Subject: jacking AGVs for our raised transfer stands

Hello,

We need a jacking AGV with a lift platform: a driverless vehicle that drives under a loaded carrier, lifts it off its stand and takes it to the next one. Today two people do this with a pallet truck. We would take about 200 vehicles a year.

Carriers weigh up to 500 kg loaded and measure 1200 x 1000 mm. Their flat undersides stand 600 mm above the floor. The load's centre may lie 80 mm off the middle and 350 mm above the underside. Please leave 20 mm clear when passing below, and lift the carrier at least 20 mm off. The stand's legs are 800 mm apart.

Aisles are tight. The vehicle must turn on the spot within a 1.3 m circle while the carrier keeps its heading. A quarter turn may take 3 s and a full lift 6 s. Loaded speed should be at least 0.8 m/s. The hall is dry and level, with floor joints up to 5 mm high.

Code plates lie in the floor, and each carrier has a code in the middle of its underside. The vehicle must read both from the same spot, and must not drip grease on the floor codes.

Our goods lift limits the empty vehicle to 280 kg. It should work an 8-hour shift per charge, moving half the time. Our 48 V, 30 A docks have two pins, 32 mm apart and 64 mm above the floor.

Pickers share the aisles. The vehicle must stop for a person in its path, whichever way it moves, and anyone must be able to stop it from either end. The load must stay up if power fails. ISO 3691-4 applies.

We aim at 12,000 euros a vehicle, with no more than 20,000 euros of tooling in all.

Regards,
Warehouse engineering

The designer's answer:

**What a 600 mm stand asks**

The platform must pass below 580 mm and rise above 620 mm. I set its top at 572 mm and the stroke at 60 mm, so it ends at 632 mm. With both front castors on a 5 mm joint, the platform's front edge rises 5 × 685/570 = 6 mm, which leaves 22 mm below the carrier.

Loaded, the vehicle weighs about 720 kg. The lift raises the carrier and about 100 kg of its own parts: 600 × 9.81 = 5.9 kN.

| Choice | Alternative | Why it loses |
|---|---|---|
| Short lift under a fixed pedestal | Long lift from a low deck | Rising 382 mm at 12.5 mm/s takes 31 s; 6 s are allowed |
| Four screws round an open centre | Scissor lift | With arms at 10° it needs 5.9/tan 10° = 33 kN of push |
| Drive wheels at mid-length | Drive axle 250 mm behind the middle | The same body sweeps 1.59 m |
| Rockers without springs | Sprung drive wheels | Matching the rockers' loaded wheel force takes 2.4 kN of springs, more than the empty vehicle's 2.2 kN weight |

**Six wheels that all stay down**

Each drive wheel shares a rocker with a rear castor, and the pivot lies midway. The front castors share a cross beam. Three pivots carry the chassis, so it cannot rock off a wheel. The rear pivots lie 190 mm behind the middle and the front one 380 mm ahead, so every wheel carries a sixth: 720/6 = 120 kg. A load 80 mm forward puts about 155 kg on each front castor. Braking at 1.3 m/s² adds 500 × 1.3 × 897/570/2 = 0.5 kN, so each sees about 210 kg and is rated at 250 kg.

Each pivot turns in two 6204 bearings, 84 mm apart. With the worst offset the outer one carries about 2.5 kN at rest and 3.1 kN with the motors at full torque, against 6.5 kN static. Rubber buffers end the swing at 3°.

The load's height limits acceleration. With the load 80 mm to the rear, the load alone keeps the front pivot down to 9.81 × 110/897 = 1.2 m/s²; the vehicle's own weight adds margin. The motors could reach 2 × 60/0.09/720 = 1.85 m/s², so I limit the drive ramp to 1.0 m/s².

**Four screws round a line of sight**

Two cameras sit back to back on the central axis. One reads the floor, the other looks up through the pedestal. This rules out a central screw, so four Tr28 × 5 screws stand 160 mm from the axis. A hollow sun gear of 112 teeth ties them together, and one motor drives them all.

While lifting, the worst screw carries 5.9/4 + 4.9 × 80/320 = 2.7 kN. About 29 mm of bronze nut bears, at 2.3 MPa. The lead angle is 3.6°, below the friction angle of greased bronze, about 6° at a friction of 0.1, so the load stays up; the motor brake backs this. Four 25 mm guide shafts take side loads. Clear panes close the sight line above and below the cameras.

**A carrier that keeps its heading**

A four-point slewing ring on the lift plate carries the pedestal, and its drive rises with it. The pedestal is a 290 × 4 mm tube with eight ribs. Braking at an estimated 1.3 m/s² with an offset load gives 829 N m at its foot, or 829,000/253,000 = 3.3 MPa in the tube. The sight hole and the screws set its diameter, not strength.

A skirt under the disc still ends 2 mm below the deck sheet at full lift, so the 10 mm gap round the disc never widens.

**What each axis needs and gets**

All four motors are the same 400 W servo with a brake.

| Axis | Needs | Gets |
|---|---|---|
| Wheel, 30:1 | 39 N m at 1.0 m/s², with 2% rolling drag; 6 N m cruising | 34 N m rated, 60 peak |
| Lift, 10:1 and 2:1 | 5.9 kN | 8.9 kN rated |
| Turntable, 40:1 and 7.9:1 | About 110 kg m² to turn | 298 N m rated, so 2.7 rad/s² |

The wheel reducer takes 5 kN radially and sees about 2 kN when starting. The turntable pinion loads its shaft with 40/0.024/cos 20° = 1.8 kN, so that reducer has taper bearings rated at 3.2 kN. At the motor's peak the lift reducer would give 3.8 × 10 × 0.9 = 34 N m, but in a jam its pinion would then load the shaft with 34/0.024/cos 20° = 1.5 kN, against 0.7 kN rated. Its drive therefore stops at 15 N m, which gives 0.67 kN; normal lifting gives 0.34 kN.

**Plate work for 200 a year**

The tooling limit rules out moulds for large pieces. Both end covers come off one vacuum-forming tool and differ only in their routed openings. The tool asks for 3° of draft on the sides.

| Pieces | Material | Process |
|---|---|---|
| Base plate, webs, rocker arms, beam | S355, 6 to 20 mm | Laser-cut, welded; seats machined after welding |
| Lift bed, lift plate | Aluminium 6061-T6 | Routed; locating bores finished in one set-up |
| Gears and pinions | C45 | Turned, hobbed, hardened, ground |
| Lift screws; nuts | C45; phosphor bronze | Turned, threads cut |
| Disc, core, ribs, top flange | S355 | Laser-cut, core rolled, welded; ring seat milled last |
| Load plate | Aluminium 6061-T6, 12 mm | Laser-cut, tapped |
| End covers | ABS | Vacuum formed, routed |
| Side panels, battery tray, most brackets | DC01, 2 mm | Laser-cut, bent |
| Wheel hubs; tyres | Aluminium; polyurethane | Turned; cast on |
| Pinion guard | PA12 | Powder printed |

The mass limit decides the large plates. In steel of the same thickness, the bed, lift plate and load plate would add about 0.0134 m³ × 5150 kg/m³ = 69 kg, and 289 kg is too much for the goods lift.

**Power, leads and stopping**

A 48 V, 30 Ah pack stands behind the disc. Looms run on brackets along the frame webs, with slack at the rockers and a loop to the lift plate. The pedestal has no wiring, so it turns endlessly without a slip ring.

A safety unit watches a stop button and a contact bumper at each end, and the front scanner. It removes drive torque and closes the brakes.

**Building and servicing**

The frame is welded, machined and coated first. Rockers, beam and the complete jack are built on the bench and bolted in. Then come the lift plate, ring, most electrics, covers and pedestal. The battery and then the decks go on last. With the rear deck and strap off, the battery lifts above the rear cover and comes out to the rear, under the load plate. The nuts are greased with the lift raised and the decks and side panels off.

**Check against the brief**

| Target | Verdict |
|---|---|
| 500 kg, 80 mm off centre, 350 mm up | Met in the sizing, with the 1.0 m/s² ramp |
| 20 mm below the carrier, 20 mm lift-off | Met with an unbent load plate: 28 and 32 mm level; 22 and 26 mm on a joint. To be calculated: the plate's bending, which may leave only 21 mm of lift-off on a joint |
| 800 mm between legs | Met: 698 mm over the bumpers |
| 1.3 m turning circle | Met: 1.13 m |
| Quarter turn in 3 s | Met: 2.0 s |
| Lift in 6 s | Met: 60/12.5 = 4.8 s |
| 0.8 m/s | Met: 0.94 m/s |
| 5 mm joints | To be tested when rolling: each rocker allows 20 mm between its wheels. Missed from a standstill: with the load forward, two front castors need 2 × 1.52 × tan 30° = 1.8 kN to climb a sharp edge, and the drives give 1.3 kN. Question to the buyer: may the joints on the routes get ramps 25 mm long, which need only 2 × 1.52 × 5/25 = 0.6 kN? Without ramps, the controller backs the vehicle off 100 mm and takes the joint rolling, but only once a scanner guards its rear: at 1.0 m/s² it arrives with 720 × 1.0 × 0.1 = 72 J, and lifting the front castors takes 2 × 1.52 × 5 = 15 J |
| Both codes, clean floor | Sight line met; grease sealing to be tested |
| 280 kg | To be tested: estimated at 220 kg |
| 8 hours | To be tested: 1440 Wh allows 180 W; I estimate 155 W |
| Dock pins | Met: 32 mm apart, 64 mm high |
| Stop from either end | Met: a stop button in each end cover, 169 mm above the floor |
| Load stays up | Met by lead angle and brake |
| Stop for people, ISO 3691-4 | Missed: the flanks are unguarded in a turn. Safety-rated laser scanners at two diagonal corners must replace the front one before release and watch all round; their room above a rear castor, openings in the shell, price, power draw and fields between a stand's legs have to be worked out. The model still has only the front scanner; it lacks the corner scanners and their openings |
| 12,000 euros, 20,000 tooling | Not costed: both sums have to be worked out from suppliers' quotes before release; served by one cover tool, laser-cut plate and four equal motors |

Other weak spots:
- Only a contact bumper guards the rear, so reversing is limited to 30 mm/s, into the dock.
- A carrier that bears only on the load plate's ends bends them by up to about 5 mm. On a joint that leaves 26 − 5 = 21 mm of lift-off, too close to 20 mm for an estimate: the bending has to be calculated exactly before release, and the plate thickened if it comes out higher.

design.py (build123d, millimetres) builds the pieces and their assembly, and ends with product, the parts list, where each made piece names the folder of its shop programs. Its other words: bodies: what moves as one, the first standing still; joins: how the copies of a body hold; joints: a tree, each at 0 in the pose drawn; stops: copies that meet at the end of a range; couples: gears, screws, belts and cables; rolls: how it runs on the floor; cables: drawn only; order: each copy with the way it comes from, and how far; show: about six seconds of the product at work; along: threaded on before the wire is fixed; carries: the load of its use; yearly: how many are made in a year; spec: the ratings, loads, sizes and flows of such a product; drives: what moves each axis; tools: tool points with their payload. Part 1 of 4:

FILE: design.py
"""Jacking AGV for 500 kg: differential drive on rockers, four-screw lift, turntable, pedestal and load plate."""
import math
from collections import namedtuple
from functools import cache

from build123d import *

# The vehicle drives toward +y; the charging port is in the rear face, at -y.

UP, DOWN, FORE, AFT, RIGHT, LEFT = (0, 0, 1), (0, 0, -1), (0, 1, 0), (0, -1, 0), (1, 0, 0), (-1, 0, 0)
SIDES = (-1, 1)
ON = (Align.CENTER, Align.CENTER, Align.MIN)
UNDER = (Align.CENTER, Align.CENTER, Align.MAX)
CLEAR = {3: 3.4, 4: 4.5, 5: 5.5, 6: 6.6, 8: 9, 10: 11}
PITCH = {3: 0.5, 4: 0.7, 5: 0.8, 6: 1, 8: 1.25, 10: 1.5}
CLINCH_HOLE, M5_WASHER, M8_WASHER = 6.4, (10, 5.3, 1), (16, 8.4, 1.6)
DOWEL, DOWEL_TIGHT, DOWEL_SLIP, DOWEL_HOLE = (6, 16), 5.98, 6.02, 10  # ISO 2338
PILOT_PLAY = 0.03
LEAD_IN = 0.5
EDGE_BREAK, OPEN_RIM = 0.4, 60  # cut edges that a hand meets are broken: outlines, and openings with a longer rim than this


def ring(count, diameter, start=0, about=(0, 0)):
    turns = [math.radians(start + k * 360 / count) for k in range(count)]
    return [(about[0] + diameter / 2 * math.cos(t), about[1] + diameter / 2 * math.sin(t)) for t in turns]


def corners(dx, dy, about=(0, 0)):
    return [(about[0] + i * dx, about[1] + j * dy) for i, j in ((1, 1), (-1, 1), (-1, -1), (1, -1))]


def polar(radius, angle, about=(0, 0)):
    return ring(1, 2 * radius, angle, about)[0]


# ---- Shell
BODY_W, BODY_L, CORNER_R = 690, 1000, 115
SKIRT_Z, SHELL_TOP, BEVEL_H, BEVEL_W, KNEE_R = 30, 244, 20, 12, 10
SEAM_Y, SEAM_GAP, TRIM_GAP = 350, 0.6, 0.4
COVER_WALL, COVER_DRAFT, COVER_FLAT = 2.8, 3, 228
COVER_DEPTH = BODY_L / 2 - SEAM_Y - SEAM_GAP
PORT_W, PORT_TOP, PORT_R = 126, 95, 8
STOP_X, STOP_Z, RECESS_W, RECESS_H, RECESS_R, RECESS_DEPTH = 168, 169, 76, 74, 20, 26
POCKET_XS, POCKET_Z, POCKET_W, POCKET_H, POCKET_DEPTH = (-243, -110, 110, 243), 73, 15, 30, 6
POCKET_DRAFT, FORM_R, COVER_SCREW_Z = 8, 1, 66
PANEL_HOLE = 22.3  # 22 mm control-panel hole, IEC 60947-5-1
SCAN_SLOT_W, SCAN_SLOT_H, SCAN_Z, LAMP_X, LAMP_Z = 400, 24, 109, 45, 195  # front cover
SERVICE_HOLES = [(-100, 165), (-140, 165)]  # brake release key and its 24 V inlet in the front cover
SHEET, BEND_R = 2, 2
PANEL_TOP_X, PANEL_FOOT_X, PANEL_NOTCH, PANEL_NOTCH_H = 305, 319, 130, 6
PANEL_PINS, PANEL_PIN_HOLE = [(330, -280), (330, 280)], 6.4  # a panel drops over two pins, and the deck holds it down
NUMBER_L, NUMBER_H, NUMBER_Z, NUMBER_T = 240, 114, 133, 1
TOOLING_HOLES = corners(105, 40, (0, NUMBER_Z))  # y, z; they hold a side panel on its buck and on the powder line, and the number plate covers them
DECK_T, DECK_HOLE = 3, 604
DECK_TOP = SHELL_TOP + DECK_T
DECK_SEAM, STAY_T, STAY_W, STAY_INSET, STAY_HOLE = 0.6, 4, 42, 15.6, 31
DECK_SCREW_X, DECK_SCREW_YS = 316, (-320, -14, 14, 320)
DECK_PILLARS, PILLAR_AF = corners(210, 452), 12
BUTTONS, BUTTON_D = [(-40, -466), (40, -466)], 36
BUMPER_H, BUMPER_W, BUMPER_PROUD = 12, 22, 4
BUMPER_SCREWS = [(-331, -365), (-170, -486), (0, -486), (170, -486), (331, -365)]
BUMPER_LEAD = (300, -455)

# ---- Frame
BASE_T, BASE_INSET, BASE_R = 8, 6, 111
FLOOR = SKIRT_Z + BASE_T
FACED = FLOOR - 1  # the seats of the lift bed and the pivots are milled after welding
FACED_R, LEDGE_W, LEDGE_L, PIVOT_PAD_W, PIVOT_PAD_L = 10, 366, 470, 92, 124
WEB_T, WEB_X, WEB_TOP, WEB_HEEL_Y = 6, 188, 160, -295
TAIL_FROM, TAIL_END, TAIL_LOW, TAIL_TOP = -258, -442, 136, 224
WEB_OUT = WEB_X + WEB_T
CROSS_Y = 240
CROSS_WINDOW = (0, 76, 110, 32)  # x, z, length, height
CROSS_OUT, WINDOW_R = CROSS_Y + WEB_T, 10
RIB_X, RIB_END, RIB_KNEE, RIB_LOW, RIB_HIGH = 77, 425, 355, 59, 125  # low under the castor beam, which swings clear of it
OUTRIGGER_END, OUTRIGGER_KNEE, OUTRIGGER_LOW, OUTRIGGER_HIGH = 318, 248, 52, 118
EYES, EYE_W, EYE_Z, EYE_D = corners(160, 458), 50, 66, 20
TAB_L, TAB_H, TAB_PLAY = 30, 7, 0.2
WEB_TABS, CROSS_TABS, RIB_TABS, OUTRIGGER_TABS = (-270, -110, 190), (-110, 110), (300,), (225,)

# ---- Running gear
WHEEL_D, WHEEL_W, WHEEL_X, RIM_D, TREAD_CROWN, TREAD_R = 180, 40, 318, 168, 0.5, 2
RIM_GROOVES, GROOVE_W, GROOVE_H = (10, 26), 4, 1.5
AXLE_Z = WHEEL_D / 2
HUB_WEB, HUB_DISH, HUB_PILOT = 14, 150, 32
HUB_BOLTS = ring(6, 52)
BOX_X, BOX_W, BOX_H, BOX_NECK, BOX_FLANGE_D, WHEEL_RATIO = 259, 72, 90, 85, 70, 30
BOX_BOLTS, BOX_DOWELS = corners(26, 33), [(-26, 0), (26, 0)]
ARM_T, ARM_X, ARM_DEPTH, PAD_T = 20, 262, 26, 10
PIVOT_Y, PIVOT_Z, SWING, PIN_D, PIN_EYE = -190, 85, 3, 20, 19.97
BUFFER_D, BUFFER_H, ROCKER_BUFFER, BEAM_BUFFER = 20, 15, 72, 57
SPACER_D, SPACER_L = 26, 26
EYE_T, EYE_FACE_D = 18, 30  # an arm is spot-faced on both sides, so that it fits between its dowelled seats however thick the plate is rolled
ARM_TOOLING = [(s * 50, 0) for s in SIDES]  # holes that hold it on its fixture
SEAT_T, SEAT_R, SEAT_FOOT, SEAT_FOOT_H, SEAT_BOLT, SEAT_DOWEL, SEAT_RELIEF = 20, 29, 45, 12, 37, 22, 41
SEAT_NECK, SEAT_NECK_H = 26, 18  # a seat narrows toward its foot, so that the screws' heads lie flat beside the fillets
SEAT_FROM = EYE_T / 2 + SPACER_L
BALL_BORE, BALL_OD, BALL_W, BALL_FIT = 20, 42, 12, 0.012  # bearing 6004, on k5 and in N7
PIVOT_OD, PIVOT_W, PIVOT_FIT = 47, 14, 0.008
BALL_SEAT, PIVOT_SEAT, JOURNAL_D, GEAR_BORE = BALL_OD - BALL_FIT, PIVOT_OD - PIVOT_FIT, BALL_BORE + BALL_FIT, BALL_BORE + 0.02
CASTOR_H, CASTOR_D, CASTOR_TRAIL, CASTOR_PLATE, CASTOR_PLATE_T, CASTOR_PAD = 105, 75, 20, 92, 5, 98
CASTOR_BOLTS, CASTOR_HOLE, CASTOR_X, CASTOR_Y, BEAM_X = corners(36, 36), 136, 254, 380, 165
CASTORS = [(-CASTOR_X, -CASTOR_Y), (CASTOR_X, -CASTOR_Y), (-BEAM_X, CASTOR_Y), (BEAM_X, CASTOR_Y)]
WHEEL_HOLE_Y, BOX_HOLE_Y, TAIL_HOLE_Y, TAIL_HOLE = 84, 52, 196, 68
GUARD_W, GUARD_Y, GUARD_TOP, GUARD_CORNER, GUARD_FOOT, GUARD_SCREW = 42, 95, 194, 42, 124, 112

# ---- 400 W servo motor, 60 mm frame
SERVO_W, SERVO_FLANGE, SERVO_PILOT, SERVO_SHAFT, SERVO_SHAFT_L = 60, 8, 50, 14, 30
SERVO_BOLTS = ring(4, 70, 45)
STATOR_L, BRAKE_L, ENCODER_L, ROTOR_D, PLUG_H = 92, 30, 18, 32, 10
POWER_PLUG_Z, ENCODER_PLUG_Z = -76, -131
SERVO_NM, SERVO_PEAK_NM, SERVO_RPM = 1.27, 3.8, 3000
WHEEL_BOX_NM, LIFT_BOX_NM, TURN_BOX_NM, BOX_YIELD = (60, 120), (15, 15), (40, 64), 0.9  # what the reducers bear, rated and peak (the lift's peak is held to what its shaft bears radially); their efficiency
TYRE_NM = 60  # what a loaded tyre grips with
CLAMP_D, CLAMP_END, CLAMP_SLIT, CLAMP_AT, CLAMP_Z, CLAMP_EAR = 36, 16, 1.5, 12, 10, 5  # the reducers' clamp hubs
CLAMP_SEAT = Plane((-CLAMP_AT, -CLAMP_EAR, CLAMP_Z), x_dir=RIGHT, z_dir=AFT)
ANGLE_NECK, LIFT_RATIO, TURN_RATIO = 55, 10, 40
# The right-angle reducers: square frame, input axis below the output face, pilot and its length, collar, shaft and its end
AngleBox = namedtuple("AngleBox", "frame axis pilot pilot_l collar shaft end")
LIFT_BOX_SIZE = AngleBox(60, 55, 50, 3, 5, 14, 40)
TURN_BOX_SIZE = AngleBox(70, 62, 60, 17, 18, 16, 45)  # a taper bearing in the pilot takes the pinion's 1.8 kN, and 2.8 at peak

# ---- Lift
STROKE, OVERRUN = 60, 2  # the switches end the stroke; the solid stops lie further on by the overrun
MODULE, BACKLASH, SUN_TEETH, GEAR_TEETH, PINION_TEETH, RING_TEETH = 2, 0.15, 112, 48, 24, 190
GEAR_Z, GEAR_W, PINION_W, PINION_HUB = 56, 20, 22, 30
STATIONS = ring(4, MODULE * (SUN_TEETH + GEAR_TEETH), 45)
LIFT_DRIVE = polar(MODULE * (GEAR_TEETH + PINION_TEETH) / 2, -67.5, STATIONS[2])
LIFT_FACE = GEAR_Z - 1 + LIFT_BOX_SIZE.end
THREAD_D, LEAD, THREAD_ROOT, NUT_CREST, NUT_ROOT, THREAD_FLAT = 28, 5, 22.5, 23, 28.5, 1.85  # Tr28 x 5, ISO 2904
COLLAR_D, COLLAR_H, RELIEF_D, RELIEF_L, THREAD_CHAMFER = 30, 4, 22, 9, 3  # the chamfer goes past the thread's root, on screw and nut
KEY_W, KEY_L, KEY_SEAT, KEY_RISE = 6, 16, 3.5, 2.8  # DIN 6885 A 6 x 6
SHAFT_KEY_W, SHAFT_KEY_RISE = 5, 2.3  # DIN 6885 A 5 x 5
THRUST_OD, THRUST_W = 35, 10  # bearing 51104
BED_W, BED_L, BED_R, BED_LOW, BED_TOP = 362, 466, 10, 25, 52
BED_WINDOW, BED_PLAY = (160, 212, 72), 1  # half width, half length and corner of the frame's opening
BED_BOLTS = corners(171, 62) + corners(171, 150) + [(0, -223), (0, 223)]
BED_DOWELS, BALL_RELIEF, SCREW_HOLE, PINION_POCKET, PINION_POCKET_H = [(50, -223), (50, 223)], 36, 22, 32, 6
NUT_Z, NUT_L, NUT_D, NUT_FLANGE, NUT_FLANGE_T = 97, 35, 36, 65, 10
SCREW_TOP = NUT_Z + NUT_L + STROKE + OVERRUN
NUT_CIRCLE, CARRIER_PILOT, CARRIER_PILOT_H, CARRIER_FLOAT, NIPPLE_Z, NIPPLE_THREAD = 54, 40, 4, 0.5, 142, 8
NUT_BOLTS, CARRIER_BOLTS, SLOT_ARC, SLOT_SINK = ring(3, NUT_CIRCLE), ring(6, NUT_CIRCLE), 60, 7
WASHER_T, END_WASHER_D, STOP_WASHER_D, STOP_WASHER_T = 3, 26, 34, 6
STOP_PIN, STOP_PIN_AT, STOP_PIN_DEPTH, STOP_PIN_TIGHT, STOP_PIN_LOOSE = (4, 12), (7.5, 0), 7, 3.98, 4.1  # ISO 2338
SUN_BORE, SUN_OD, SUN_W, SUN_LIP, SUN_FIT = 120, 150, 16, 143, 0.02  # bearing 61824, in M7
SUN_HUB_D, SIGHT_D, SUN_PILOT, CAP_D, CAP_BOLTS = 131, 90, 98, 128, ring(4, 108)
FLOOR_PANE_D, FLOOR_PANE_T = 96, 2
GUIDES, GUIDE_D, GUIDE_TOP, GUIDE_PRESS = corners(149, 198), 25, 238, 0.035
FOOT_D, FOOT_BORE, FOOT_FLANGE, FLANGE_T, FOOT_GRIP, FOOT_BOLTS = 42, 20, 64, 8, 45, ring(4, 53, 45)
FOOT_PILOT, FOOT_PILOT_H, SEAL_RELIEF, SEAL_RELIEF_H = 30, 6, 35, 1.5
BUSH_D, BUSH_L, BUSH_PILOT_H, BUSH_FLANGE, BUSH_BOLTS = 40, 59, 8, 62, ring(4, 51, 45)  # LMFP25UU
LIFT_Z, LIFT_T, LIFT_W, LIFT_L, LIFT_R, LIFT_HOLE = 187, 17, 360, 490, 55, 150
BUSH_DROP, GUIDE_HOLE = 21, GUIDE_D + 4  # the drop keeps the whole ball track on the shaft at full lift
SPACER_PILOT, SPACER_PILOT_H = 36, 4
PANE_D, PANE_T, PANE_SCREWS = 190, 3, ring(4, 172)
LIFT_TOP = LIFT_Z + LIFT_T
FOOT_TOP = LIFT_Z - BUSH_DROP + BUSH_PILOT_H - BUSH_L - OVERRUN
MOUNT_T, MOUNT_NEAR, MOUNT_LEG, MOUNT_WALL, MOUNT_R, MOUNT_GRIP = 12, 30, 32, 18, 10, 8
MOUNT_BOLTS, MOUNT_DOWELS = [(-18, -41), (41, -41), (41, 18)], [(0, -41), (41, 0)]
SWITCH_X, SWITCH_LOW, SWITCH_Y, SWITCH_L, SWITCH_GAP = 145, 90, 20, 60, 2
SWITCH_HOLE, SWITCH_SET = 12.5, 3  # each switch is set in a slot, so far each way, to trip at its end of the stroke
SWITCH_BRACKET_W, SWITCH_BRACKET_TOP, SWITCH_FOOT, SWITCH_SCREWS = 32, 180, 30, [(-8, 19), (8, 19)]
FLAG_X, FLAG_W, FLAG_TAB, FLAG_FOOT, FLAG_SCREWS = 166, 14, 16, 40, (14, 31)
BRIDGE_TOP, BRIDGE_LEG, BRIDGE_FOOT, BRIDGE_W = 150, 41, 63, 44
CAMERA_W, CAMERA_H, CAMERA_EAR, CAMERA_HOLES = 42, 30, 4, corners(28, 12)

# ---- Turntable
RING_H, RING_STEP, RING_BORE, RACE_D = 40, 5, 200, 283
RING_BOLTS, RING_SINK = ring(8, 232, 22.5), 9
RING_PILOT_H, RING_LAND, RING_TEETH_BACK = 2.5, 356, 3
TURN_ANGLE = 111
TURN_DRIVE = polar(MODULE * (RING_TEETH + PINION_TEETH) / 2, TURN_ANGLE)
HOOD_R, HOOD_T, HOOD_H, HOOD_GAP, HOOD_EAR, HOOD_SPREAD = 44, 3, 31, 3, 14, 102
HOOD_SCREWS = [polar(HOOD_R + HOOD_EAR / 2 - 1, s * HOOD_SPREAD) for s in SIDES]
HOOD = Pos(*TURN_DRIVE, LIFT_TOP) * Rot(0, 0, TURN_ANGLE)
ZERO_R, ZERO_ANGLE, ZERO_FLAG = 228, 75, (10, 20, 4)
ZERO_SWITCH = polar(ZERO_R, ZERO_ANGLE)
DISC_T, DISC_D, DISC_BOLTS = 8, 584, ring(8, 325)
DISC_SEAT_D, DISC_SEAT_H, DISC_SKIRT_T = 360, 2, 2
DISC_Z = LIFT_TOP + RING_H - DISC_SEAT_H
DISC_TOP = DISC_Z + DISC_T
PLATE_TOP, PLATE_W, PLATE_L, PLATE_R, PLATE_T, MAT_T, PLATE_HOLE = 572, 656, 990, 115, 12, 3, 196
PLATE_Z = PLATE_TOP - MAT_T - PLATE_T
WINDOW_W, WINDOW_L, WINDOW_Y = 104, 84, -400
TOP_FLANGE_D, TOP_FLANGE_T, PLATE_BOLTS, DRIVER_HOLE = 380, 8, ring(8, 344, 11.25), 20
CORE_D, CORE_T, CORE_H = 290, 4, PLATE_Z - TOP_FLANGE_T - DISC_TOP
RIB_COUNT, RIB_T, RIB_FOOT_R, RIB_HEAD_R, RIB_SNIPE = 8, 6, 196, 184, 6

# ---- Electrics
# The pack stands behind the disc: with the rear deck and its strap off, it lifts straight out at any height of the lift.
BATTERY_W, BATTERY_L, BATTERY_H, BATTERY_Y = 310, 140, 170, -368
BATTERY_Z = FLOOR + SHEET
BATTERY_RIM, BATTERY_EAR, STRAP_W, BATTERY_SCREWS = 30, 184, 60, corners(172, 18)
STRAP_PAD_L, STRAP_PAD_T, STRAP_GAP = 240, 6, 4  # foam, squeezed by a third
BATTERY_PLUG, BATTERY_GRIP = (24, 14, 26), (20, 90, 25)
BATTERY_PLUGS = {"auxiliary": (-135, 58), "plus": (-135, 41), "charge plus": (-135, -39), "on-off": (-135, -58),
                 "bus": (135, 58), "precharge": (135, 41), "minus": (135, -39), "charge minus": (135, -58)}
LOOM_YS, LOOM_W, LOOM_SCREW_Z, LOOM_TOP, LOOM_REACH, LOOM_PITCH, TIE_XS, TIE_HOLE = (-100, 160), 24, 106, 122, 27, 7, (11, 21), 5
EDGE_T, EDGE_LIP, EDGE_L, EDGE_PLACES = 1.5, 2, 170, [((TAIL_FROM + TAIL_END) / 2, TAIL_TOP), (10, WEB_TOP)]
SURROUND_Y, SURROUND_L, SURROUND_FOOT, SURROUND_SCREW = -481, 26, 88, 78
SOCKET_Y, SOCKET_W, SOCKET_L, SOCKET_H, SOCKET_BOLT, SOCKET_POLE = -461, 120, 32, 52, 48, 22
BRACKET_X, BRACKET_L, BRACKET_TOP, BRACKET_FOOT, BRACKET_SCREWS = (POCKET_XS[2] + POCKET_XS[3]) / 2, 160, 82, 26, (-40, 20)
BRACKET_Y = BODY_L / 2 - POCKET_DEPTH - COVER_WALL
BRACKET_SCREW_IN = 16
SCANNER_Y, SCANNER_Z, SCANNER_W, SCANNER_HOLES = 464, 62, 50, corners(20, 20)
SCANNER_LEG, SCANNER_FOOT, SCANNER_SCREW = 33, 56, 46
TRAY_Z, TRAY_Y, TRAY_W, TRAY_L, TRAY_T = 156, 356, 590, 148, 6
TRAY_TOP = TRAY_Z + TRAY_T
TRAY_PILLARS = [(s * x, y) for x, y in ((235, 292), (280, 412)) for s in SIDES]
DRIVE_L, DRIVE_W, DRIVE_H, DRIVE_EAR, DRIVE_BOLT = 140, 70, 34, 3, 64
WHEEL_DRIVE_X, WHEEL_DRIVE_Y, REAR_DRIVE_X, DRIVE_Z, KEY_HOLE = 280, 330, 75, 130, 10
DRIVE_PLUGS = {"supply": (-40, 17), "bus in": (5, 17), "bus out": (40, 17), "motor": (-22, -17), "encoder": (22, -17)}
CONTACTOR_YS, CONTACTOR_Z, CONTACTOR_BOLT, CONTACTOR_H = (-315, -395), 181, 28, 42
COMPUTER_AT, COMPUTER_SIZE = (-180, 350), (140, 100, 50)
SAFETY_AT, SAFETY_SIZE = (205, 350), (110, 100, 50)
SOUNDER_AT, SOUNDER_BOLT = (100, 372), 26
BOARD_T, STANDOFF_H = 1.6, 8
POWER_BOARD, POWER_HOLES, POWER_AT = (170, 76), corners(80, 30), (-350, 185)
POWER_INLET, POWER_OUTLETS, POWER_PLUG_H = (-64, 0), [(x, -8) for x in (-32, -8, 16, 40)], 16
PRECHARGE_PLUGS = {"feed": (60, -26), "relay": (74, -16)}
CONTROL_BOARD, CONTROL_HOLES, CONTROL_AT, CONTROL_PLUG_H = (150, 100), corners(70, 45), (-10, 358), 7
CONTROL_PLUGS = {"supply": (-66, -17), "charge coil": (-66, -2), "bus": (-66, 21), "computer": (-66, -32), "zero": (66, -30), "low": (66, -17), "high": (66, -4), "safety": (66, 20),
                 "left lamp": (-35, 42), "sounder": (56, 42), "right lamp": (43, 42), "release": (8, 42), "service": (26, 42)}
LID_GAP, LID_EAVES, POWER_POST, CONTROL_POST, LID_PLUG_HOLE, LID_LEAD_HOLE = 3, 10, 30, 45, (15, 22, 3.5), 12


# ---------------------------------------------------------------- sketches shared by several pieces
def broken(points):
    """A polygon's corners; one with a third number is chamfered by it."""
    out = []
    for k, (r, z, *size) in enumerate(points):
        if not size:
            out.append((r, z))
            continue
        for r2, z2, *_ in (points[k - 1], points[(k + 1) % len(points)]):
            share = size[0] / math.hypot(r2 - r, z2 - z)
            out.append((r + (r2 - r) * share, z + (z2 - z) * share))
    return out


def outline(points):
    """A face from corners (x, y) or (x, y, radius)."""
    with BuildSketch(mode=Mode.PRIVATE) as s:
        with BuildLine():
            Polyline(*[p[:2] for p in points], close=True)
        make_face()
        for x, y, *radius in points:
            if radius:
                fillet(s.vertices().sort_by_distance((x, y, 0))[0], radius[0])
    return s.sketch_local


def turned(points):
    """The half section (r, z) of a turned piece."""
    return Plane.XZ * outline(broken(points))


def folded(line, t=SHEET):
    """The section in XZ of sheet that is bent along a centre line."""
    ways = [(Vector(b) - Vector(a)).normalized() for a, b in zip(line, line[1:])]
    left, right = [], []
    for k, point in enumerate(line):
        a, b = ways[max(k - 1, 0)], ways[min(k, len(ways) - 1)]
        mitre = Vector(-(a + b).Y, (a + b).X) * (t / 2 / (1 + a.dot(b)))
        turn = a.cross(b).Z
        radii = ((), ()) if abs(turn) < 1e-6 else ((BEND_R,), (BEND_R + t,))[:: 1 if turn > 0 else -1]
        left.append((point[0] + mitre.X, point[1] + mitre.Y, *radii[0]))
        right.append((point[0] - mitre.X, point[1] - mitre.Y, *radii[1]))
    return Plane.XZ * outline(right + left[::-1])


def hat(leg, top, foot):
    """The centre line of a hat section that stands on z = 0."""
    half = [(leg, top - SHEET / 2), (leg, SHEET / 2), (foot, SHEET / 2)]
    return [(-x, z) for x, z in half[::-1]] + half


def channel(half, rim):
    """The centre line of a tray's section, floor on z = 0."""
    return [(-half, rim), (-half, SHEET / 2), (half, SHEET / 2), (half, rim)]


def tip_radius(teeth):
    return MODULE * (teeth + 2) / 2


def involute(teeth, phase=0):
    """A spur gear's outline, 20 degree pressure angle, with a tooth at phase."""
    pitch, angle = MODULE * teeth / 2, math.radians(20)
    base, tip, root = pitch * math.cos(angle), tip_radius(teeth), pitch - 1.25 * MODULE
    unroll = lambda a: math.tan(a) - a
    half = lambda r: math.degrees((math.pi * MODULE / 2 - BACKLASH) / 2 / pitch + unroll(angle) - unroll(math.acos(min(base / r, 1))))
    low, edges = max(base, root), []
    for k in range(teeth):
        at = phase + k * 360 / teeth
        for side in SIDES:
            edges.append(Edge.make_three_point_arc(*[polar(r, at + side * half(r)) for r in (low, (low + tip) / 2, tip)]))
            if low > root:
                edges.append(Edge.make_line(*[polar(r, at + side * half(low)) for r in (root, low)]))
        edges.append(Edge.make_three_point_arc(*[polar(tip, at + side * half(tip)) for side in (-1, 0, 1)]))
        edges.append(Edge.make_three_point_arc(*[polar(root, at + a) for a in (half(low), 180 / teeth, 360 / teeth - half(low))]))
    return Face(Wire(edges))


def thread_groove(crest, root, z):
    """One turn of a 30 degree trapezoidal groove between two diameters, from z upward."""
    over = crest + math.copysign(0.6, crest - root)
    half = lambda d: THREAD_FLAT / 2 + abs(d - root) / 2 * math.tan(math.radians(15))
    section = turned([(root / 2, z - half(root)), (over / 2, z - half(over)), (over / 2, z + half(over)), (root / 2, z + half(root))])
    return Solid.sweep(section.face(), Edge.make_helix(LEAD, LEAD, root / 2, center=(0, 0, z)), is_frenet=True)


def holes(points, d, plane=Plane.XY, depth=None):
    """Cutters for holes at points of a plane: right through, or depth down from it."""
    drill = Solid.make_cylinder(d / 2, depth or 60, Plane.XY.offset(-(depth or 30)))
    return [plane * Pos(*p) * drill for p in points]


def tapped(points, d, depth, plane=Plane.XY):
    """A bought unit's tapped holes, as its data sheet lists them."""
    return [{"male": False, "d": d, "pitch": PITCH[d], "from": tuple(plane.from_local_coords((*p, 0))), "to": tuple(plane.from_local_coords((*p, -depth)))} for p in points]


def blind(points, d, depth, plane=Plane.XY):
    """Cutters for blind tapped holes: the thread, the core hole three pitches deeper, and the drill's point."""
    core, end = (d - PITCH[d]) / 2, -depth - 3 * PITCH[d]
    drill = Solid.revolve(turned([(0, 0), (0, end - 0.6 * core), (core, end), (core, -depth), (d / 2, -depth), (d / 2, 0)]).face(), 360, Axis.Z)
    return [plane * Pos(*p) * drill for p in points]


def reamed(points, d, depth, plane=Plane.XY):
    """Cutters for blind dowel holes: the reamed length, the drilled hole a little deeper, and the drill's point."""
    core, end = round(d) / 2 - 0.1, -depth - 0.5
    drill = Solid.revolve(turned([(0, 0), (0, end - 0.6 * core), (core, end), (core, -depth), (d / 2, -depth), (d / 2, 0)]).face(), 360, Axis.Z)
    return [plane * Pos(*p) * drill for p in points]


def rims(face):
    """The outline and the large openings of a flat face."""
    return [wire for wire in face.wires() if wire.length > OPEN_RIM]


def cut_edges(part, ends=(0, -1)):
    """The edges that a hand meets on a plate's underside (0) and upper face (-1)."""
    faces = part.faces().filter_by(Axis.Z).sort_by(Axis.Z)
    return [edge for end in ends for wire in rims(faces[end]) for edge in wire.edges()]


def top(z):
    return Plane.XY.offset(z)


def underside(z):
    """A plane that looks down; x stays, y is mirrored."""
    return Plane((0, 0, z), x_dir=RIGHT, z_dir=DOWN)


def mirrored(points):
    return [(x, -y) for x, y in points]


# ---------------------------------------------------------------- shell
def cover_plan(inset, depth):
    """An end cover from above: its face is y = 0, and its sides open by the draft."""
    r, lean = CORNER_R - inset, math.radians(COVER_DRAFT)
    x, y = polar(r, -COVER_DRAFT, (COVER_FLAT, CORNER_R))
    end = (x + (depth - y) * math.tan(lean), depth)
    with BuildSketch(mode=Mode.PRIVATE) as s:
        with BuildLine():
            Line((0, inset), (COVER_FLAT, inset))
            RadiusArc((COVER_FLAT, inset), (x, y), -r)
            Polyline((x, y), end, (0, depth))
            mirror(about=Plane.YZ)
        make_face()
    return s.sketch_local


def cover_dents(inset):
    """The stop button's recess and the four screw pockets, for the outside or (inset) the inside."""
    dents = [(STOP_X, STOP_Z, RECESS_W, RECESS_H, RECESS_R, RECESS_DEPTH)]
    dents += [(x, POCKET_Z, POCKET_W, POCKET_H, POCKET_W / 2 - 0.1, POCKET_DEPTH) for x in POCKET_XS]
    grow = inset * math.tan(math.radians(45 - POCKET_DRAFT / 2))
    for x, z, w, h, r, depth in dents:
        with BuildPart(mode=Mode.PRIVATE) as dent:
            with BuildSketch(Plane.XZ.offset(-inset)):
                with Locations((x, z)):
                    RectangleRounded(w + 2 * grow, h + 2 * grow, r + grow)
            extrude(amount=-depth, taper=POCKET_DRAFT)
            fillet(dent.edges().group_by(Axis.Y)[-1], FORM_R + inset)
        yield dent.part


def cover_hull(inset, bottom, crown, depth):
    """The solid behind an end cover's outside, or (inset) behind its inside."""
    lean = math.atan2(BEVEL_W, BEVEL_H)
    knee = SHELL_TOP - BEVEL_H - inset * math.tan(lean / 2)
    with BuildPart(mode=Mode.PRIVATE) as hull:
        extrude(top(bottom) * cover_plan(inset, depth), knee - bottom, UP)
        loft([top(knee) * cover_plan(inset, depth), top(crown) * cover_plan(inset + (crown - knee) * math.tan(lean), depth)], ruled=True)
        fillet([e for e in hull.edges() if abs((e @ 0).Z - knee) + abs((e @ 1).Z - knee) < 0.01 and e.center().Y < depth - 1], KNEE_R - inset)
        add(list(cover_dents(inset)), mode=Mode.SUBTRACT)
        mouths = [e for e in hull.edges() if e.center().Y < inset + 1.5 and POCKET_Z - POCKET_H < e.center().Z < knee - KNEE_R and e.length < RECESS_W
                  and e.bounding_box().size.Y < 1.5]
        fillet(mouths, FORM_R + COVER_WALL - inset)
    return hull.part


@cache
def formed_cover():
    with BuildPart(mode=Mode.PRIVATE) as p:
        add(cover_hull(0, SKIRT_Z + TRIM_GAP, SHELL_TOP - TRIM_GAP, COVER_DEPTH))
        add(cover_hull(COVER_WALL, SKIRT_Z - 5, SHELL_TOP + 5, COVER_DEPTH + 5), mode=Mode.SUBTRACT)
        add(holes([(x, COVER_SCREW_Z) for x in POCKET_XS], CLEAR[5], Plane.XZ), mode=Mode.SUBTRACT)
        add(holes([(STOP_X, STOP_Z)], PANEL_HOLE, Plane.XZ.offset(-RECESS_DEPTH)), mode=Mode.SUBTRACT)
    return p.part


PORT = [(-PORT_W / 2, SKIRT_Z - 10), (PORT_W / 2, SKIRT_Z - 10), (PORT_W / 2, PORT_TOP, PORT_R), (-PORT_W / 2, PORT_TOP, PORT_R)]
SCAN_SLOT = [(x, z, PORT_R) for x, z in corners(SCAN_SLOT_W / 2, SCAN_SLOT_H / 2, (0, SCAN_Z))]
LAMPS = [(s * LAMP_X, LAMP_Z) for s in SIDES]


def make_rear_cover():
    with BuildPart() as p:
        add(formed_cover())
        extrude(Plane.XZ * outline(PORT), 2 * COVER_WALL, both=True, mode=Mode.SUBTRACT)
    return p.part


def make_front_cover():
    # Formed on the rear cover's tool
    with BuildPart() as p:
        add(formed_cover())
        extrude(Plane.XZ * outline(SCAN_SLOT), 2 * COVER_WALL, both=True, mode=Mode.SUBTRACT)
        add(holes(LAMPS + SERVICE_HOLES, PANEL_HOLE, Plane.XZ), mode=Mode.SUBTRACT)
    return p.part


PANEL_X = BODY_W / 2 - SHEET / 2
PANEL_LINE = [(PANEL_FOOT_X, FLOOR + SHEET / 2), (PANEL_X, FLOOR + SHEET / 2), (PANEL_X, SHELL_TOP - SHEET / 2 - BEVEL_H),
              (PANEL_X - BEVEL_W, SHELL_TOP - SHEET / 2), (PANEL_TOP_X, SHELL_TOP - SHEET / 2)]


def bent_panel():
    with BuildPart(mode=Mode.PRIVATE) as p:
        extrude(folded(PANEL_LINE), SEAM_Y, both=True)
        with Locations((PANEL_X, 0, FLOOR)):
            Box(BODY_W / 2, 2 * PANEL_NOTCH, 2 * PANEL_NOTCH_H, mode=Mode.SUBTRACT)
        add(holes(PANEL_PINS, PANEL_PIN_HOLE, top(FLOOR)), mode=Mode.SUBTRACT)
        add(holes([(DECK_SCREW_X, y) for y in DECK_SCREW_YS], CLINCH_HOLE, top(SHELL_TOP)), mode=Mode.SUBTRACT)
        add(holes(TOOLING_HOLES, CLEAR[5], Plane.YZ.offset(PANEL_X)), mode=Mode.SUBTRACT)
    return p.part


def make_side_panel():
    with BuildPart() as p:
        add(bent_panel())
        chamfer(p.edges().filter_by(Axis.Y).filter_by_position(Axis.Z, FLOOR + PANEL_NOTCH_H - 0.1, FLOOR + PANEL_NOTCH_H + 0.1), EDGE_BREAK)
    return p.part


def make_number_plate():
    with BuildPart() as p:
        with BuildSketch():
            RectangleRounded(NUMBER_L, NUMBER_H, 4)
        extrude(amount=NUMBER_T)
    return p.part


DECK_SCREWS = [(s * DECK_SCREW_X, y) for s in SIDES for y in DECK_SCREW_YS]


def deck_blank(buttons):
    # Two halves, so that either comes off with the pedestal in place
    with BuildSketch(mode=Mode.PRIVATE) as s:
        RectangleRounded(BODY_W - 2 * BEVEL_W - 2, BODY_L - 2 * BEVEL_W, CORNER_R - BEVEL_W)
        Circle(DECK_HOLE / 2, mode=Mode.SUBTRACT)
        split(bisect_by=Plane.XZ.offset(DECK_SEAM / 2))
        with Locations([at for at in DECK_SCREWS + DECK_PILLARS if at[1] < 0]):
            Circle(CLEAR[5] / 2, mode=Mode.SUBTRACT)
        for at in buttons:
            with Locations(at):
                Circle(PANEL_HOLE / 2, mode=Mode.SUBTRACT)
    return s.sketch_local


def deck_half(buttons):
    with BuildPart() as p:
        extrude(deck_blank(buttons), DECK_T, UP)
        chamfer(cut_edges(p.part), EDGE_BREAK)
    return p.part


def make_rear_deck():
    return deck_half(BUTTONS)


def make_front_deck():
    return deck_half([])


def make_cover_stay():
    # Backs an end cover's upper rim against a knock or a blow on the stop button
    with BuildPart() as p:
        with BuildSketch():
            with Locations((0, -BODY_L / 2)):
                add(cover_plan(STAY_INSET, COVER_DEPTH - 5))
                add(cover_plan(STAY_INSET + STAY_W, COVER_DEPTH), mode=Mode.SUBTRACT)
        extrude(amount=STAY_T)
        add(holes(DECK_PILLARS[2:], CLEAR[5]) + holes(BUTTONS, STAY_HOLE), mode=Mode.SUBTRACT)
    return p.part


PILLAR_THREAD = 14


def pillar(length):
    with BuildPart() as p:
        with BuildSketch():
            RegularPolygon(PILLAR_AF / 2, 6, major_radius=False)
        extrude(amount=length)
        add(blind([(0, 0)], 5, PILLAR_THREAD, top(length)) + blind([(0, 0)], 5, PILLAR_THREAD, underside(0)), mode=Mode.SUBTRACT)
    return p.part


def make_deck_pillar():
    return pillar(SHELL_TOP - STAY_T - FLOOR)


def make_tray_pillar():
    return pillar(TRAY_Z - FLOOR)


BRACKET_LINE = [(SHEET / 2, BRACKET_TOP - FLOOR), (SHEET / 2, SHEET / 2), (BRACKET_FOOT, SHEET / 2)]
BRACKET_NUTS = [(s * (POCKET_XS[3] - BRACKET_X), COVER_SCREW_Z - FLOOR) for s in SIDES]
BRACKET_HOLES = [(BRACKET_SCREW_IN, y) for y in BRACKET_SCREWS]


def make_cover_bracket():
    with BuildPart() as p:
        extrude(folded(BRACKET_LINE), BRACKET_L / 2, both=True)
        add(holes(BRACKET_NUTS, CLINCH_HOLE, Plane.YZ) + holes(BRACKET_HOLES, CLEAR[5]), mode=Mode.SUBTRACT)
    return p.part


def hat_bracket(line, width, screws):
    with BuildPart() as p:
        extrude(folded(line), width / 2, both=True)
        for points, d, z in screws:
            add(holes(points, d, top(z), 2 * SHEET), mode=Mode.SUBTRACT)
    return p.part


SURROUND_LINE = hat(PORT_W / 2 + SHEET / 2, PORT_TOP + SHEET - FLOOR, SURROUND_FOOT)
SURROUND_HOLES = [(s * SURROUND_SCREW, 0) for s in SIDES]


def make_port_surround():
    return hat_bracket(SURROUND_LINE, SURROUND_L, [(SURROUND_HOLES, CLEAR[5], SHEET)])


# ---------------------------------------------------------------- frame
def aim(at, way, across=None):
    """A place whose z points the given way."""
    return Location(Plane(at, x_dir=across, z_dir=way))


def on_plan(place, points):
    """Where a placed piece's points (x, y) lie on the floor plan."""
    return [tuple((place * Pos(*p)).position)[:2] for p in points]


ENDS = [Location(), Rot(0, 0, 180)]
PIVOTS = [aim((-ARM_X, PIVOT_Y, PIVOT_Z), RIGHT, FORE), aim((ARM_X, PIVOT_Y, PIVOT_Z), RIGHT, FORE), aim((0, CASTOR_Y, PIVOT_Z), AFT, RIGHT)]
SEATS = [pivot * flip * Pos(0, 0, SEAT_FROM) for pivot in PIVOTS for flip in (Location(), Rot(0, 180, 0))]
SEAT_SCREWS = [p for seat in SEATS for p in on_plan(seat, [(s * SEAT_BOLT, 0, SEAT_T / 2) for s in SIDES])]
SEAT_DOWELS = [p for seat in SEATS for p in on_plan(seat, [(s * SEAT_DOWEL, 0, SEAT_T / 2) for s in SIDES])]
BUFFERS = [p for pivot, at in zip(PIVOTS, (ROCKER_BUFFER, ROCKER_BUFFER, BEAM_BUFFER)) for p in on_plan(pivot, [(s * at, 0) for s in SIDES])]
BRACKETS = [end * Pos(s * BRACKET_X, -BRACKET_Y, FLOOR) * Rot(0, 0, 90) for end in ENDS for s in SIDES]
GUARD_SCREWS = corners(WHEEL_X, GUARD_SCREW)
PANEL_DOWELS = [p for end in ENDS for p in on_plan(end, PANEL_PINS)]
SOCKET_SCREWS = [(s * SOCKET_BOLT, SOCKET_Y) for s in SIDES]
WHEEL_DRIVE_SCREWS = corners(WHEEL_DRIVE_X, DRIVE_BOLT, (0, WHEEL_DRIVE_Y))
BUMPER_BOLTS = [p for end in ENDS for p in on_plan(end, BUMPER_SCREWS)]
BASE_TAPPED = {
    4: BUMPER_BOLTS + WHEEL_DRIVE_SCREWS,
    5: [p for b in BRACKETS for p in on_plan(b, BRACKET_HOLES)] + GUARD_SCREWS + on_plan(Pos(0, SURROUND_Y), SURROUND_HOLES) + [(s * SCANNER_SCREW, SCANNER_Y) for s in SIDES],
    6: BUFFERS + on_plan(Pos(0, BATTERY_Y), BATTERY_SCREWS),
    8: SEAT_SCREWS + BED_BOLTS,
}
BASE_DRILLED = {CLEAR[5]: DECK_PILLARS + TRAY_PILLARS, CLEAR[6]: SOCKET_SCREWS, 8: [p for end in ENDS for p in on_plan(end, [BUMPER_LEAD])]}
BASE_REAMED = {DOWEL_TIGHT: SEAT_DOWELS + BED_DOWELS + PANEL_DOWELS}
BASE_FACED = [((0, 0), LEDGE_W, LEDGE_L), *[((s * ARM_X, PIVOT_Y), PIVOT_PAD_L, PIVOT_PAD_W) for s in SIDES], ((0, CASTOR_Y), PIVOT_PAD_W, PIVOT_PAD_L)]
WHEEL_HOLE_X = (BOX_X - BOX_W / 2 - 1, WHEEL_X - WHEEL_W / 2 - 4, BODY_W / 2)  # open to the side, so that a wheel comes straight off
WHEEL_HOLE = [(WHEEL_HOLE_X[i], e * y, 4) for e in SIDES for i, y in ((0, BOX_HOLE_Y), (1, BOX_HOLE_Y), (1, WHEEL_HOLE_Y), (2, WHEEL_HOLE_Y))[::-e]]


def bed_window(inset=0):
    """The frame's opening for the lift bed, or (inset) the part of the bed that hangs in it."""
    x, y, corner = BED_WINDOW[0] - inset, BED_WINDOW[1] - inset, BED_WINDOW[2]
    half = [(x, corner - y), (x, y - corner), (x - corner, y), (corner - x, y)]
    return outline([(s * px, s * py, 20) for s in (1, -1) for px, py in half])


def base_blank():
    with BuildSketch(mode=Mode.PRIVATE) as s:
        RectangleRounded(BODY_W - 2 * BASE_INSET, BODY_L - 2 * BASE_INSET, BASE_R)
        add(bed_window(), mode=Mode.SUBTRACT)
        with Locations(CASTORS):
            Circle(CASTOR_HOLE / 2, mode=Mode.SUBTRACT)
        add([end * outline(WHEEL_HOLE) for end in ENDS], mode=Mode.SUBTRACT)
        fillet([s.vertices().sort_by_distance(at)[0] for at in corners(BODY_W / 2 - BASE_INSET, WHEEL_HOLE_Y)], 4)
        with Locations([(e * BOX_X, TAIL_HOLE_Y) for e in SIDES]):  # a motor's tail dips here as its rocker swings
            RectangleRounded(TAIL_HOLE, TAIL_HOLE, 4, mode=Mode.SUBTRACT)
        with Locations([(e * (WEB_X + WEB_T / 2), y) for e in SIDES for y in WEB_TABS] + [(e * RIB_X, y) for e in SIDES for y in RIB_TABS]):
            Rectangle(WEB_T + 2 * TAB_PLAY, TAB_L + 2 * TAB_PLAY, mode=Mode.SUBTRACT)
        with Locations([(x, e * (CROSS_Y + WEB_T / 2)) for e in SIDES for x in CROSS_TABS] + [(e * x, -CROSS_Y - WEB_T / 2) for e in SIDES for x in OUTRIGGER_TABS] + EYES):
            Rectangle(TAB_L + 2 * TAB_PLAY, WEB_T + 2 * TAB_PLAY, mode=Mode.SUBTRACT)
    return s.sketch_local


def make_base_plate():
    with BuildPart() as p:
        extrude(base_blank(), BASE_T)
        chamfer(cut_edges(p.part), EDGE_BREAK)
        with BuildSketch(top(BASE_T)):
            for at, width, length in BASE_FACED:
                with Locations(at):
                    RectangleRounded(width, length, FACED_R)
        extrude(amount=FACED - FLOOR, mode=Mode.SUBTRACT)
        add([h for table in (BASE_TAPPED, BASE_DRILLED, BASE_REAMED) for d, points in table.items() for h in holes(points, d)], mode=Mode.SUBTRACT)
        chamfer([edge for wire in p.faces().sort_by(Axis.Z)[0].inner_wires() if wire.length < OPEN_RIM for edge in wire.edges()], EDGE_BREAK)
    return p.part


def tabs(places):
    """The corners of tabs along an edge that stands on the base plate."""
    return [(at + s * TAB_L / 2, z) for at in places for s, z in ((-1, FLOOR), (-1, FLOOR - TAB_H), (1, FLOOR - TAB_H), (1, FLOOR))]


WEB_TAPPED = {
    3: on_plan(Pos(*POWER_AT), POWER_HOLES),
    4: [(y, CONTACTOR_Z + s * CONTACTOR_BOLT) for y in CONTACTOR_YS for s in SIDES] + [(y + s * LOOM_W / 4, LOOM_SCREW_Z) for y in LOOM_YS for s in SIDES],
}
CROSS_TAPPED = {4: [(x + s * DRIVE_BOLT, DRIVE_Z) for x in (-REAR_DRIVE_X, 0, REAR_DRIVE_X) for s in SIDES]}


def long_web_blank():
    """Low enough for the disc's skirt to pass over it; the tail carries the switchgear."""
    return outline([(WEB_HEEL_Y, FLOOR), *tabs(WEB_TABS), (CROSS_OUT, FLOOR), (CROSS_OUT, WEB_TOP), (TAIL_FROM, WEB_TOP, 10), (TAIL_FROM, TAIL_TOP, 4),
                    (TAIL_END, TAIL_TOP, 4), (TAIL_END, TAIL_LOW, 4), (WEB_HEEL_Y, TAIL_LOW, 20)])


def cross_web_blank():
    x, z, length, height = CROSS_WINDOW
    with BuildSketch(mode=Mode.PRIVATE) as s:
        add(outline([(-WEB_X, FLOOR), *tabs(CROSS_TABS), (WEB_X, FLOOR), (WEB_X, WEB_TOP), (-WEB_X, WEB_TOP)]))
        with Locations((x, z)):
            RectangleRounded(length, height, WINDOW_R, mode=Mode.SUBTRACT)
    return s.sketch_local


def plate(blank, thickness, *tables):
    """A flat piece with the holes {diameter: points} that are drilled after cutting."""
    with BuildPart() as p:
        extrude(blank, thickness, UP)
        for table in tables:
            add([h for d, points in table.items() for h in holes(points, d)], mode=Mode.SUBTRACT)
    return p.part


def make_long_web():
    return plate(long_web_blank(), WEB_T, WEB_TAPPED)


def make_cross_web():
    return plate(cross_web_blank(), WEB_T, CROSS_TAPPED)


def make_nose_rib():
    return plate(outline([(CROSS_OUT, FLOOR), *tabs(RIB_TABS), (RIB_END, FLOOR), (RIB_END, RIB_LOW, 8), (RIB_KNEE, RIB_LOW, 20), (CROSS_OUT, RIB_HIGH)]), WEB_T)


def make_outrigger():
    # Carries the rear cross web on under a rocker, beside its bearing seats
    return plate(outline([(WEB_OUT, FLOOR), *tabs(OUTRIGGER_TABS), (OUTRIGGER_END, FLOOR), (OUTRIGGER_END, OUTRIGGER_LOW, 4), (OUTRIGGER_KNEE, OUTRIGGER_LOW, 6),
                          (WEB_OUT + 2 * WEB_T, OUTRIGGER_HIGH, 4), (WEB_OUT, OUTRIGGER_HIGH)]), WEB_T)


def make_lifting_eye():
    # Takes a shackle, to hoist or tow the vehicle with its end covers off
    crown = [(s * EYE_W / 2, EYE_Z + EYE_W / 2, EYE_D) for s in (1, -1)]
    return plate(outline([(-EYE_W / 2, FLOOR), *tabs([0]), (EYE_W / 2, FLOOR), *crown]), WEB_T, {EYE_D: [(0, EYE_Z)]})


# ---------------------------------------------------------------- rockers, beam and wheels
BOX_PAD_TOP = AXLE_Z + BOX_H / 2 + PAD_T - PIVOT_Z
CASTOR_PAD_TOP = CASTOR_H + PAD_T - PIVOT_Z
SADDLE = 36


def keel(buffer):
    """The end of an arm's underside, which meets its buffer at the end of the swing."""
    reach = buffer + BUFFER_D / 2
    return reach + 3, FLOOR + BUFFER_H + reach * math.tan(math.radians(SWING)) - PIVOT_Z


def rocker_blank():
    """The cranked arm about its pivot: reducer to the right, castor to the left."""
    box, castor, (x, z) = -PIVOT_Y, -CASTOR_Y - PIVOT_Y, keel(ROCKER_BUFFER)
    return outline([(-x, z, 4), (x, z, 4), (box - 52, BOX_PAD_TOP, 6), (box + 38, BOX_PAD_TOP), (box + 38, BOX_PAD_TOP + ARM_DEPTH, 8),
                    (box - 75, BOX_PAD_TOP + ARM_DEPTH, 25), (32, SADDLE, 20), (-50, SADDLE, 40), (castor + 75, CASTOR_PAD_TOP + ARM_DEPTH, 40),
                    (castor - 30, CASTOR_PAD_TOP + ARM_DEPTH, 8), (castor - 30, CASTOR_PAD_TOP), (castor + 60, CASTOR_PAD_TOP, 20)])


def beam_blank():
    half = [(*keel(BEAM_BUFFER), 4), (BEAM_X - 65, CASTOR_PAD_TOP, 10), (BEAM_X + 30, CASTOR_PAD_TOP), (BEAM_X + 30, CASTOR_PAD_TOP + ARM_DEPTH, 8),
            (BEAM_X - 80, CASTOR_PAD_TOP + ARM_DEPTH, 30), (40, SADDLE, 30)]
    return outline(half + [(-x, *rest) for x, *rest in half[::-1]])


EYE_SINK = (ARM_T - EYE_T) / 2


def pivoted_arm(blank):
    with BuildPart() as p:
        extrude(blank, ARM_T, UP)
        add([h for face in (top(ARM_T), underside(0)) for h in holes([(0, 0)], EYE_FACE_D, face, EYE_SINK)], mode=Mode.SUBTRACT)
        add(holes([(0, 0)], PIN_EYE) + holes(ARM_TOOLING, CLEAR[6]), mode=Mode.SUBTRACT)
    return p.part


def make_rocker_arm():
    return pivoted_arm(rocker_blank())


def make_castor_beam():
    return pivoted_arm(beam_blank())


def pad_blank(width, length):
    return outline([(x, y, 8) for x, y in corners(width / 2, length / 2)])


def make_reducer_pad():
    return plate(pad_blank(BOX_W, BOX_H), PAD_T, {CLEAR[8]: BOX_BOLTS, DOWEL_TIGHT: BOX_DOWELS})


def make_castor_pad():
    return plate(pad_blank(CASTOR_PAD, CASTOR_PAD), PAD_T, {8: CASTOR_BOLTS})


SEAT_DROP = FACED - PIVOT_Z
SEAT_SIDE = [(SEAT_FOOT, SEAT_DROP), (SEAT_FOOT, SEAT_DROP + SEAT_FOOT_H), (SEAT_NECK, SEAT_DROP + SEAT_FOOT_H, 3.2), (SEAT_R, SEAT_DROP + SEAT_FOOT_H + SEAT_NECK_H), (SEAT_R, SEAT_R, 16)]

SEAT_OUTLINE = SEAT_SIDE + [(-x, *rest) for x, *rest in SEAT_SIDE[::-1]]
SEAT_SOLE = Plane.XZ.offset(-SEAT_DROP)
SEAT_HOLES, SEAT_DOWEL_HOLES = ([(s * x, SEAT_T / 2) for s in SIDES] for x in (SEAT_BOLT, SEAT_DOWEL))


def make_bearing_seat():
    with BuildPart() as p:
        extrude(outline(SEAT_OUTLINE), SEAT_T, UP)
        Cylinder(PIVOT_SEAT / 2, PIVOT_W, align=ON, mode=Mode.SUBTRACT)
        Cylinder(SEAT_RELIEF / 2, SEAT_T, align=ON, mode=Mode.SUBTRACT)
        chamfer(p.faces().sort_by(Axis.Z)[0].inner_wires()[0].edges(), LEAD_IN)
        add(holes(SEAT_HOLES, CLEAR[8], SEAT_SOLE) + reamed(SEAT_DOWEL_HOLES, DOWEL_SLIP, DOWEL_HOLE, SEAT_SOLE), mode=Mode.SUBTRACT)
    return p.part


def revolved(profile):
    with BuildPart() as p:
        revolve(turned(profile), Axis.Z)
    return p.part


PIN_HALF = SEAT_FROM + PIVOT_W + 2
PIN_PROFILE = [(0, -PIN_HALF), (JOURNAL_D / 2, -PIN_HALF, 1), (JOURNAL_D / 2, PIN_HALF, 1), (0, PIN_HALF)]
SPACER_PROFILE = [(PIN_D / 2 + 0.1, 0, 0.3), (SPACER_D / 2, 0, 0.3), (SPACER_D / 2, SPACER_L, 0.3), (PIN_D / 2 + 0.1, SPACER_L, 0.3)]
HUB_PROFILE = [(HUB_PILOT / 2, 0, LEAD_IN), (RIM_D / 2, 0), (RIM_D / 2, WHEEL_W), (HUB_DISH / 2, WHEEL_W, 1), (HUB_DISH / 2, HUB_WEB, 4), (HUB_PILOT / 2, HUB_WEB, LEAD_IN)]
GROOVES = [(RIM_D / 2 - deep, z + along) for z in RIM_GROOVES for deep, along in ((0, 0), (GROOVE_H, 0), (GROOVE_H, GROOVE_W), (0, GROOVE_W))]


def make_pivot_pin():
    return revolved(PIN_PROFILE)


def make_pivot_spacer():
    return revolved(SPACER_PROFILE)


def make_wheel_hub():
    with BuildPart() as p:
        revolve(turned(HUB_PROFILE[:2] + GROOVES + HUB_PROFILE[2:]), Axis.Z)
        add(holes(HUB_BOLTS, CLEAR[8]), mode=Mode.SUBTRACT)
    return p.part


def make_tyre():
    edge = WHEEL_D / 2 - TREAD_CROWN
    with BuildPart() as p:
        revolve(Plane.XZ * outline([(RIM_D / 2, 0), (edge, 0, TREAD_R), (WHEEL_D / 2, WHEEL_W / 2), (edge, WHEEL_W, TREAD_R), (RIM_D / 2, WHEEL_W), *GROOVES[::-1]]), Axis.Z)
    return p.part


GUARD_HALF = [(GUARD_Y - GUARD_CORNER, GUARD_TOP - FLOOR), (GUARD_Y, GUARD_TOP - FLOOR - GUARD_CORNER), (GUARD_Y, SHEET / 2), (GUARD_FOOT, SHEET / 2)]
GUARD_LINE = [(-x, z) for x, z in GUARD_HALF[::-1]] + GUARD_HALF


def make_wheel_guard():
    with BuildPart() as p:
        extrude(folded(GUARD_LINE), GUARD_W / 2, both=True)
        add(holes([(s * GUARD_SCREW, 0) for s in SIDES], CLEAR[5]), mode=Mode.SUBTRACT)
    return p.part


# ---------------------------------------------------------------- lift
THRUST_Z, BALL_TOP, BED_THREAD, MOUNT_SINK = GEAR_Z - THRUST_W, SKIRT_Z + BALL_W, 15, 11
MOUNT_SCREWS, MOUNT_PINS = (on_plan(Pos(*LIFT_DRIVE), points) for points in (MOUNT_BOLTS, MOUNT_DOWELS))
FOOT_SCREWS = [p for g in GUIDES for p in on_plan(Pos(*g), FOOT_BOLTS)]
SWITCH_BOLTS = on_plan(Pos(SWITCH_X, SWITCH_Y), SWITCH_SCREWS)


def make_lift_bed():
    # One stiff plate with every seat of the lift bored in one set-up; its rim lies on the frame's milled ledge
    with BuildPart() as p:
        with BuildSketch(top(FACED)):
            RectangleRounded(BED_W, BED_L, BED_R)
        extrude(amount=BED_TOP - FACED)
        extrude(top(BED_LOW) * bed_window(BED_PLAY), FACED - BED_LOW, UP)
        chamfer(cut_edges(p.part), EDGE_BREAK)
        bores = (holes([(0, 0)], SUN_PILOT, top(BED_TOP)) + holes(GUIDES, FOOT_PILOT, top(BED_TOP)) + holes(STATIONS, BALL_SEAT, top(BALL_TOP), BALL_TOP)
                 + holes(STATIONS, THRUST_OD + 0.2, top(BED_TOP), BED_TOP - THRUST_Z))
        add(bores, mode=Mode.SUBTRACT)
        mouths = [e for e in p.edges().filter_by(GeomType.CIRCLE) if e.is_closed and e.arc_center.Z > BED_TOP - 1]
        chamfer(mouths + [e for e in p.edges().group_by(Axis.Z)[0] if e.is_closed], LEAD_IN)
        add(holes(STATIONS, BALL_RELIEF, top(BALL_TOP + 1), 2) + holes(STATIONS, SCREW_HOLE, top(BED_TOP)) + holes([LIFT_DRIVE], PINION_POCKET, top(BED_TOP), PINION_POCKET_H), mode=Mode.SUBTRACT)
        add(holes(MOUNT_SCREWS, MOUNT_SINK, top(BED_TOP - MOUNT_GRIP), BED_TOP) + blind(CAP_BOLTS + SWITCH_BOLTS, 5, BED_THREAD, top(BED_TOP)), mode=Mode.SUBTRACT)
        for points, d in ((FOOT_SCREWS, 6), (MOUNT_SCREWS, CLEAR[6]), (BED_BOLTS, CLEAR[8]), (BED_DOWELS, DOWEL_SLIP), (MOUNT_PINS, DOWEL_TIGHT)):
            add(holes(points, d, top(BED_TOP)), mode=Mode.SUBTRACT)
    return p.part


SCREW_L, JOURNAL_L, END_THREAD = SCREW_TOP - SKIRT_Z, GEAR_Z + GEAR_W - SKIRT_Z, 16
THREAD_FROM = JOURNAL_L + COLLAR_H + RELIEF_L
KEY_Z = JOURNAL_L - GEAR_W / 2
SCREW_PROFILE = [(0, 0), (JOURNAL_D / 2, 0, LEAD_IN), (JOURNAL_D / 2, JOURNAL_L), (COLLAR_D / 2, JOURNAL_L), (COLLAR_D / 2, JOURNAL_L + COLLAR_H),
                 (RELIEF_D / 2, JOURNAL_L + COLLAR_H), (RELIEF_D / 2, THREAD_FROM), (THREAD_D / 2, THREAD_FROM), (THREAD_D / 2, SCREW_L, THREAD_CHAMFER), (0, SCREW_L)]


def make_lift_screw():
    with BuildPart() as p:
        revolve(turned([(0, THREAD_FROM), *SCREW_PROFILE[-3:]]), Axis.Z)
        groove = thread_groove(THREAD_D, THREAD_ROOT, SCREW_L)
        for k in range(-1, math.ceil((SCREW_L - THREAD_FROM) / LEAD) + 1):
            add(Pos(0, 0, -(k + 1) * LEAD) * groove, mode=Mode.SUBTRACT)
        revolve(turned([*SCREW_PROFILE[:-3], (0, THREAD_FROM)]), Axis.Z)
        with BuildSketch(Plane.YZ.offset(BALL_BORE / 2 - KEY_SEAT)):
            with Locations((0, KEY_Z)):
                SlotOverall(KEY_L, KEY_W, rotation=90)
        extrude(amount=KEY_W, mode=Mode.SUBTRACT)
        add(blind([(0, 0)], 6, END_THREAD, top(SCREW_L)) + blind([(0, 0)], 6, END_THREAD, underside(0)), mode=Mode.SUBTRACT)
        add(reamed([STOP_PIN_AT], STOP_PIN_TIGHT, STOP_PIN_DEPTH, top(SCREW_L)), mode=Mode.SUBTRACT)
    return p.part


NUT_PROFILE = [(NUT_CREST / 2, 0, THREAD_CHAMFER), (NUT_FLANGE / 2, 0, LEAD_IN), (NUT_FLANGE / 2, NUT_FLANGE_T, LEAD_IN), (NUT_D / 2 - PILOT_PLAY, NUT_FLANGE_T),
               (NUT_D / 2 - PILOT_PLAY, NUT_L, 1), (NUT_CREST / 2, NUT_L, THREAD_CHAMFER)]


def make_lift_nut():
    with BuildPart() as p:
        revolve(turned(NUT_PROFILE), Axis.Z)
        groove = thread_groove(NUT_CREST, NUT_ROOT, (SCREW_TOP - NUT_Z + LEAD / 2) % LEAD)
        for k in range(-2, NUT_L // LEAD + 1):
            add(Pos(0, 0, k * LEAD) * groove, mode=Mode.SUBTRACT)
        add(holes(NUT_BOLTS, CLEAR[5]), mode=Mode.SUBTRACT)
    return p.part


CARRIER_L, CARRIER_THREAD = LIFT_Z - NUT_Z - NUT_FLANGE_T, 15
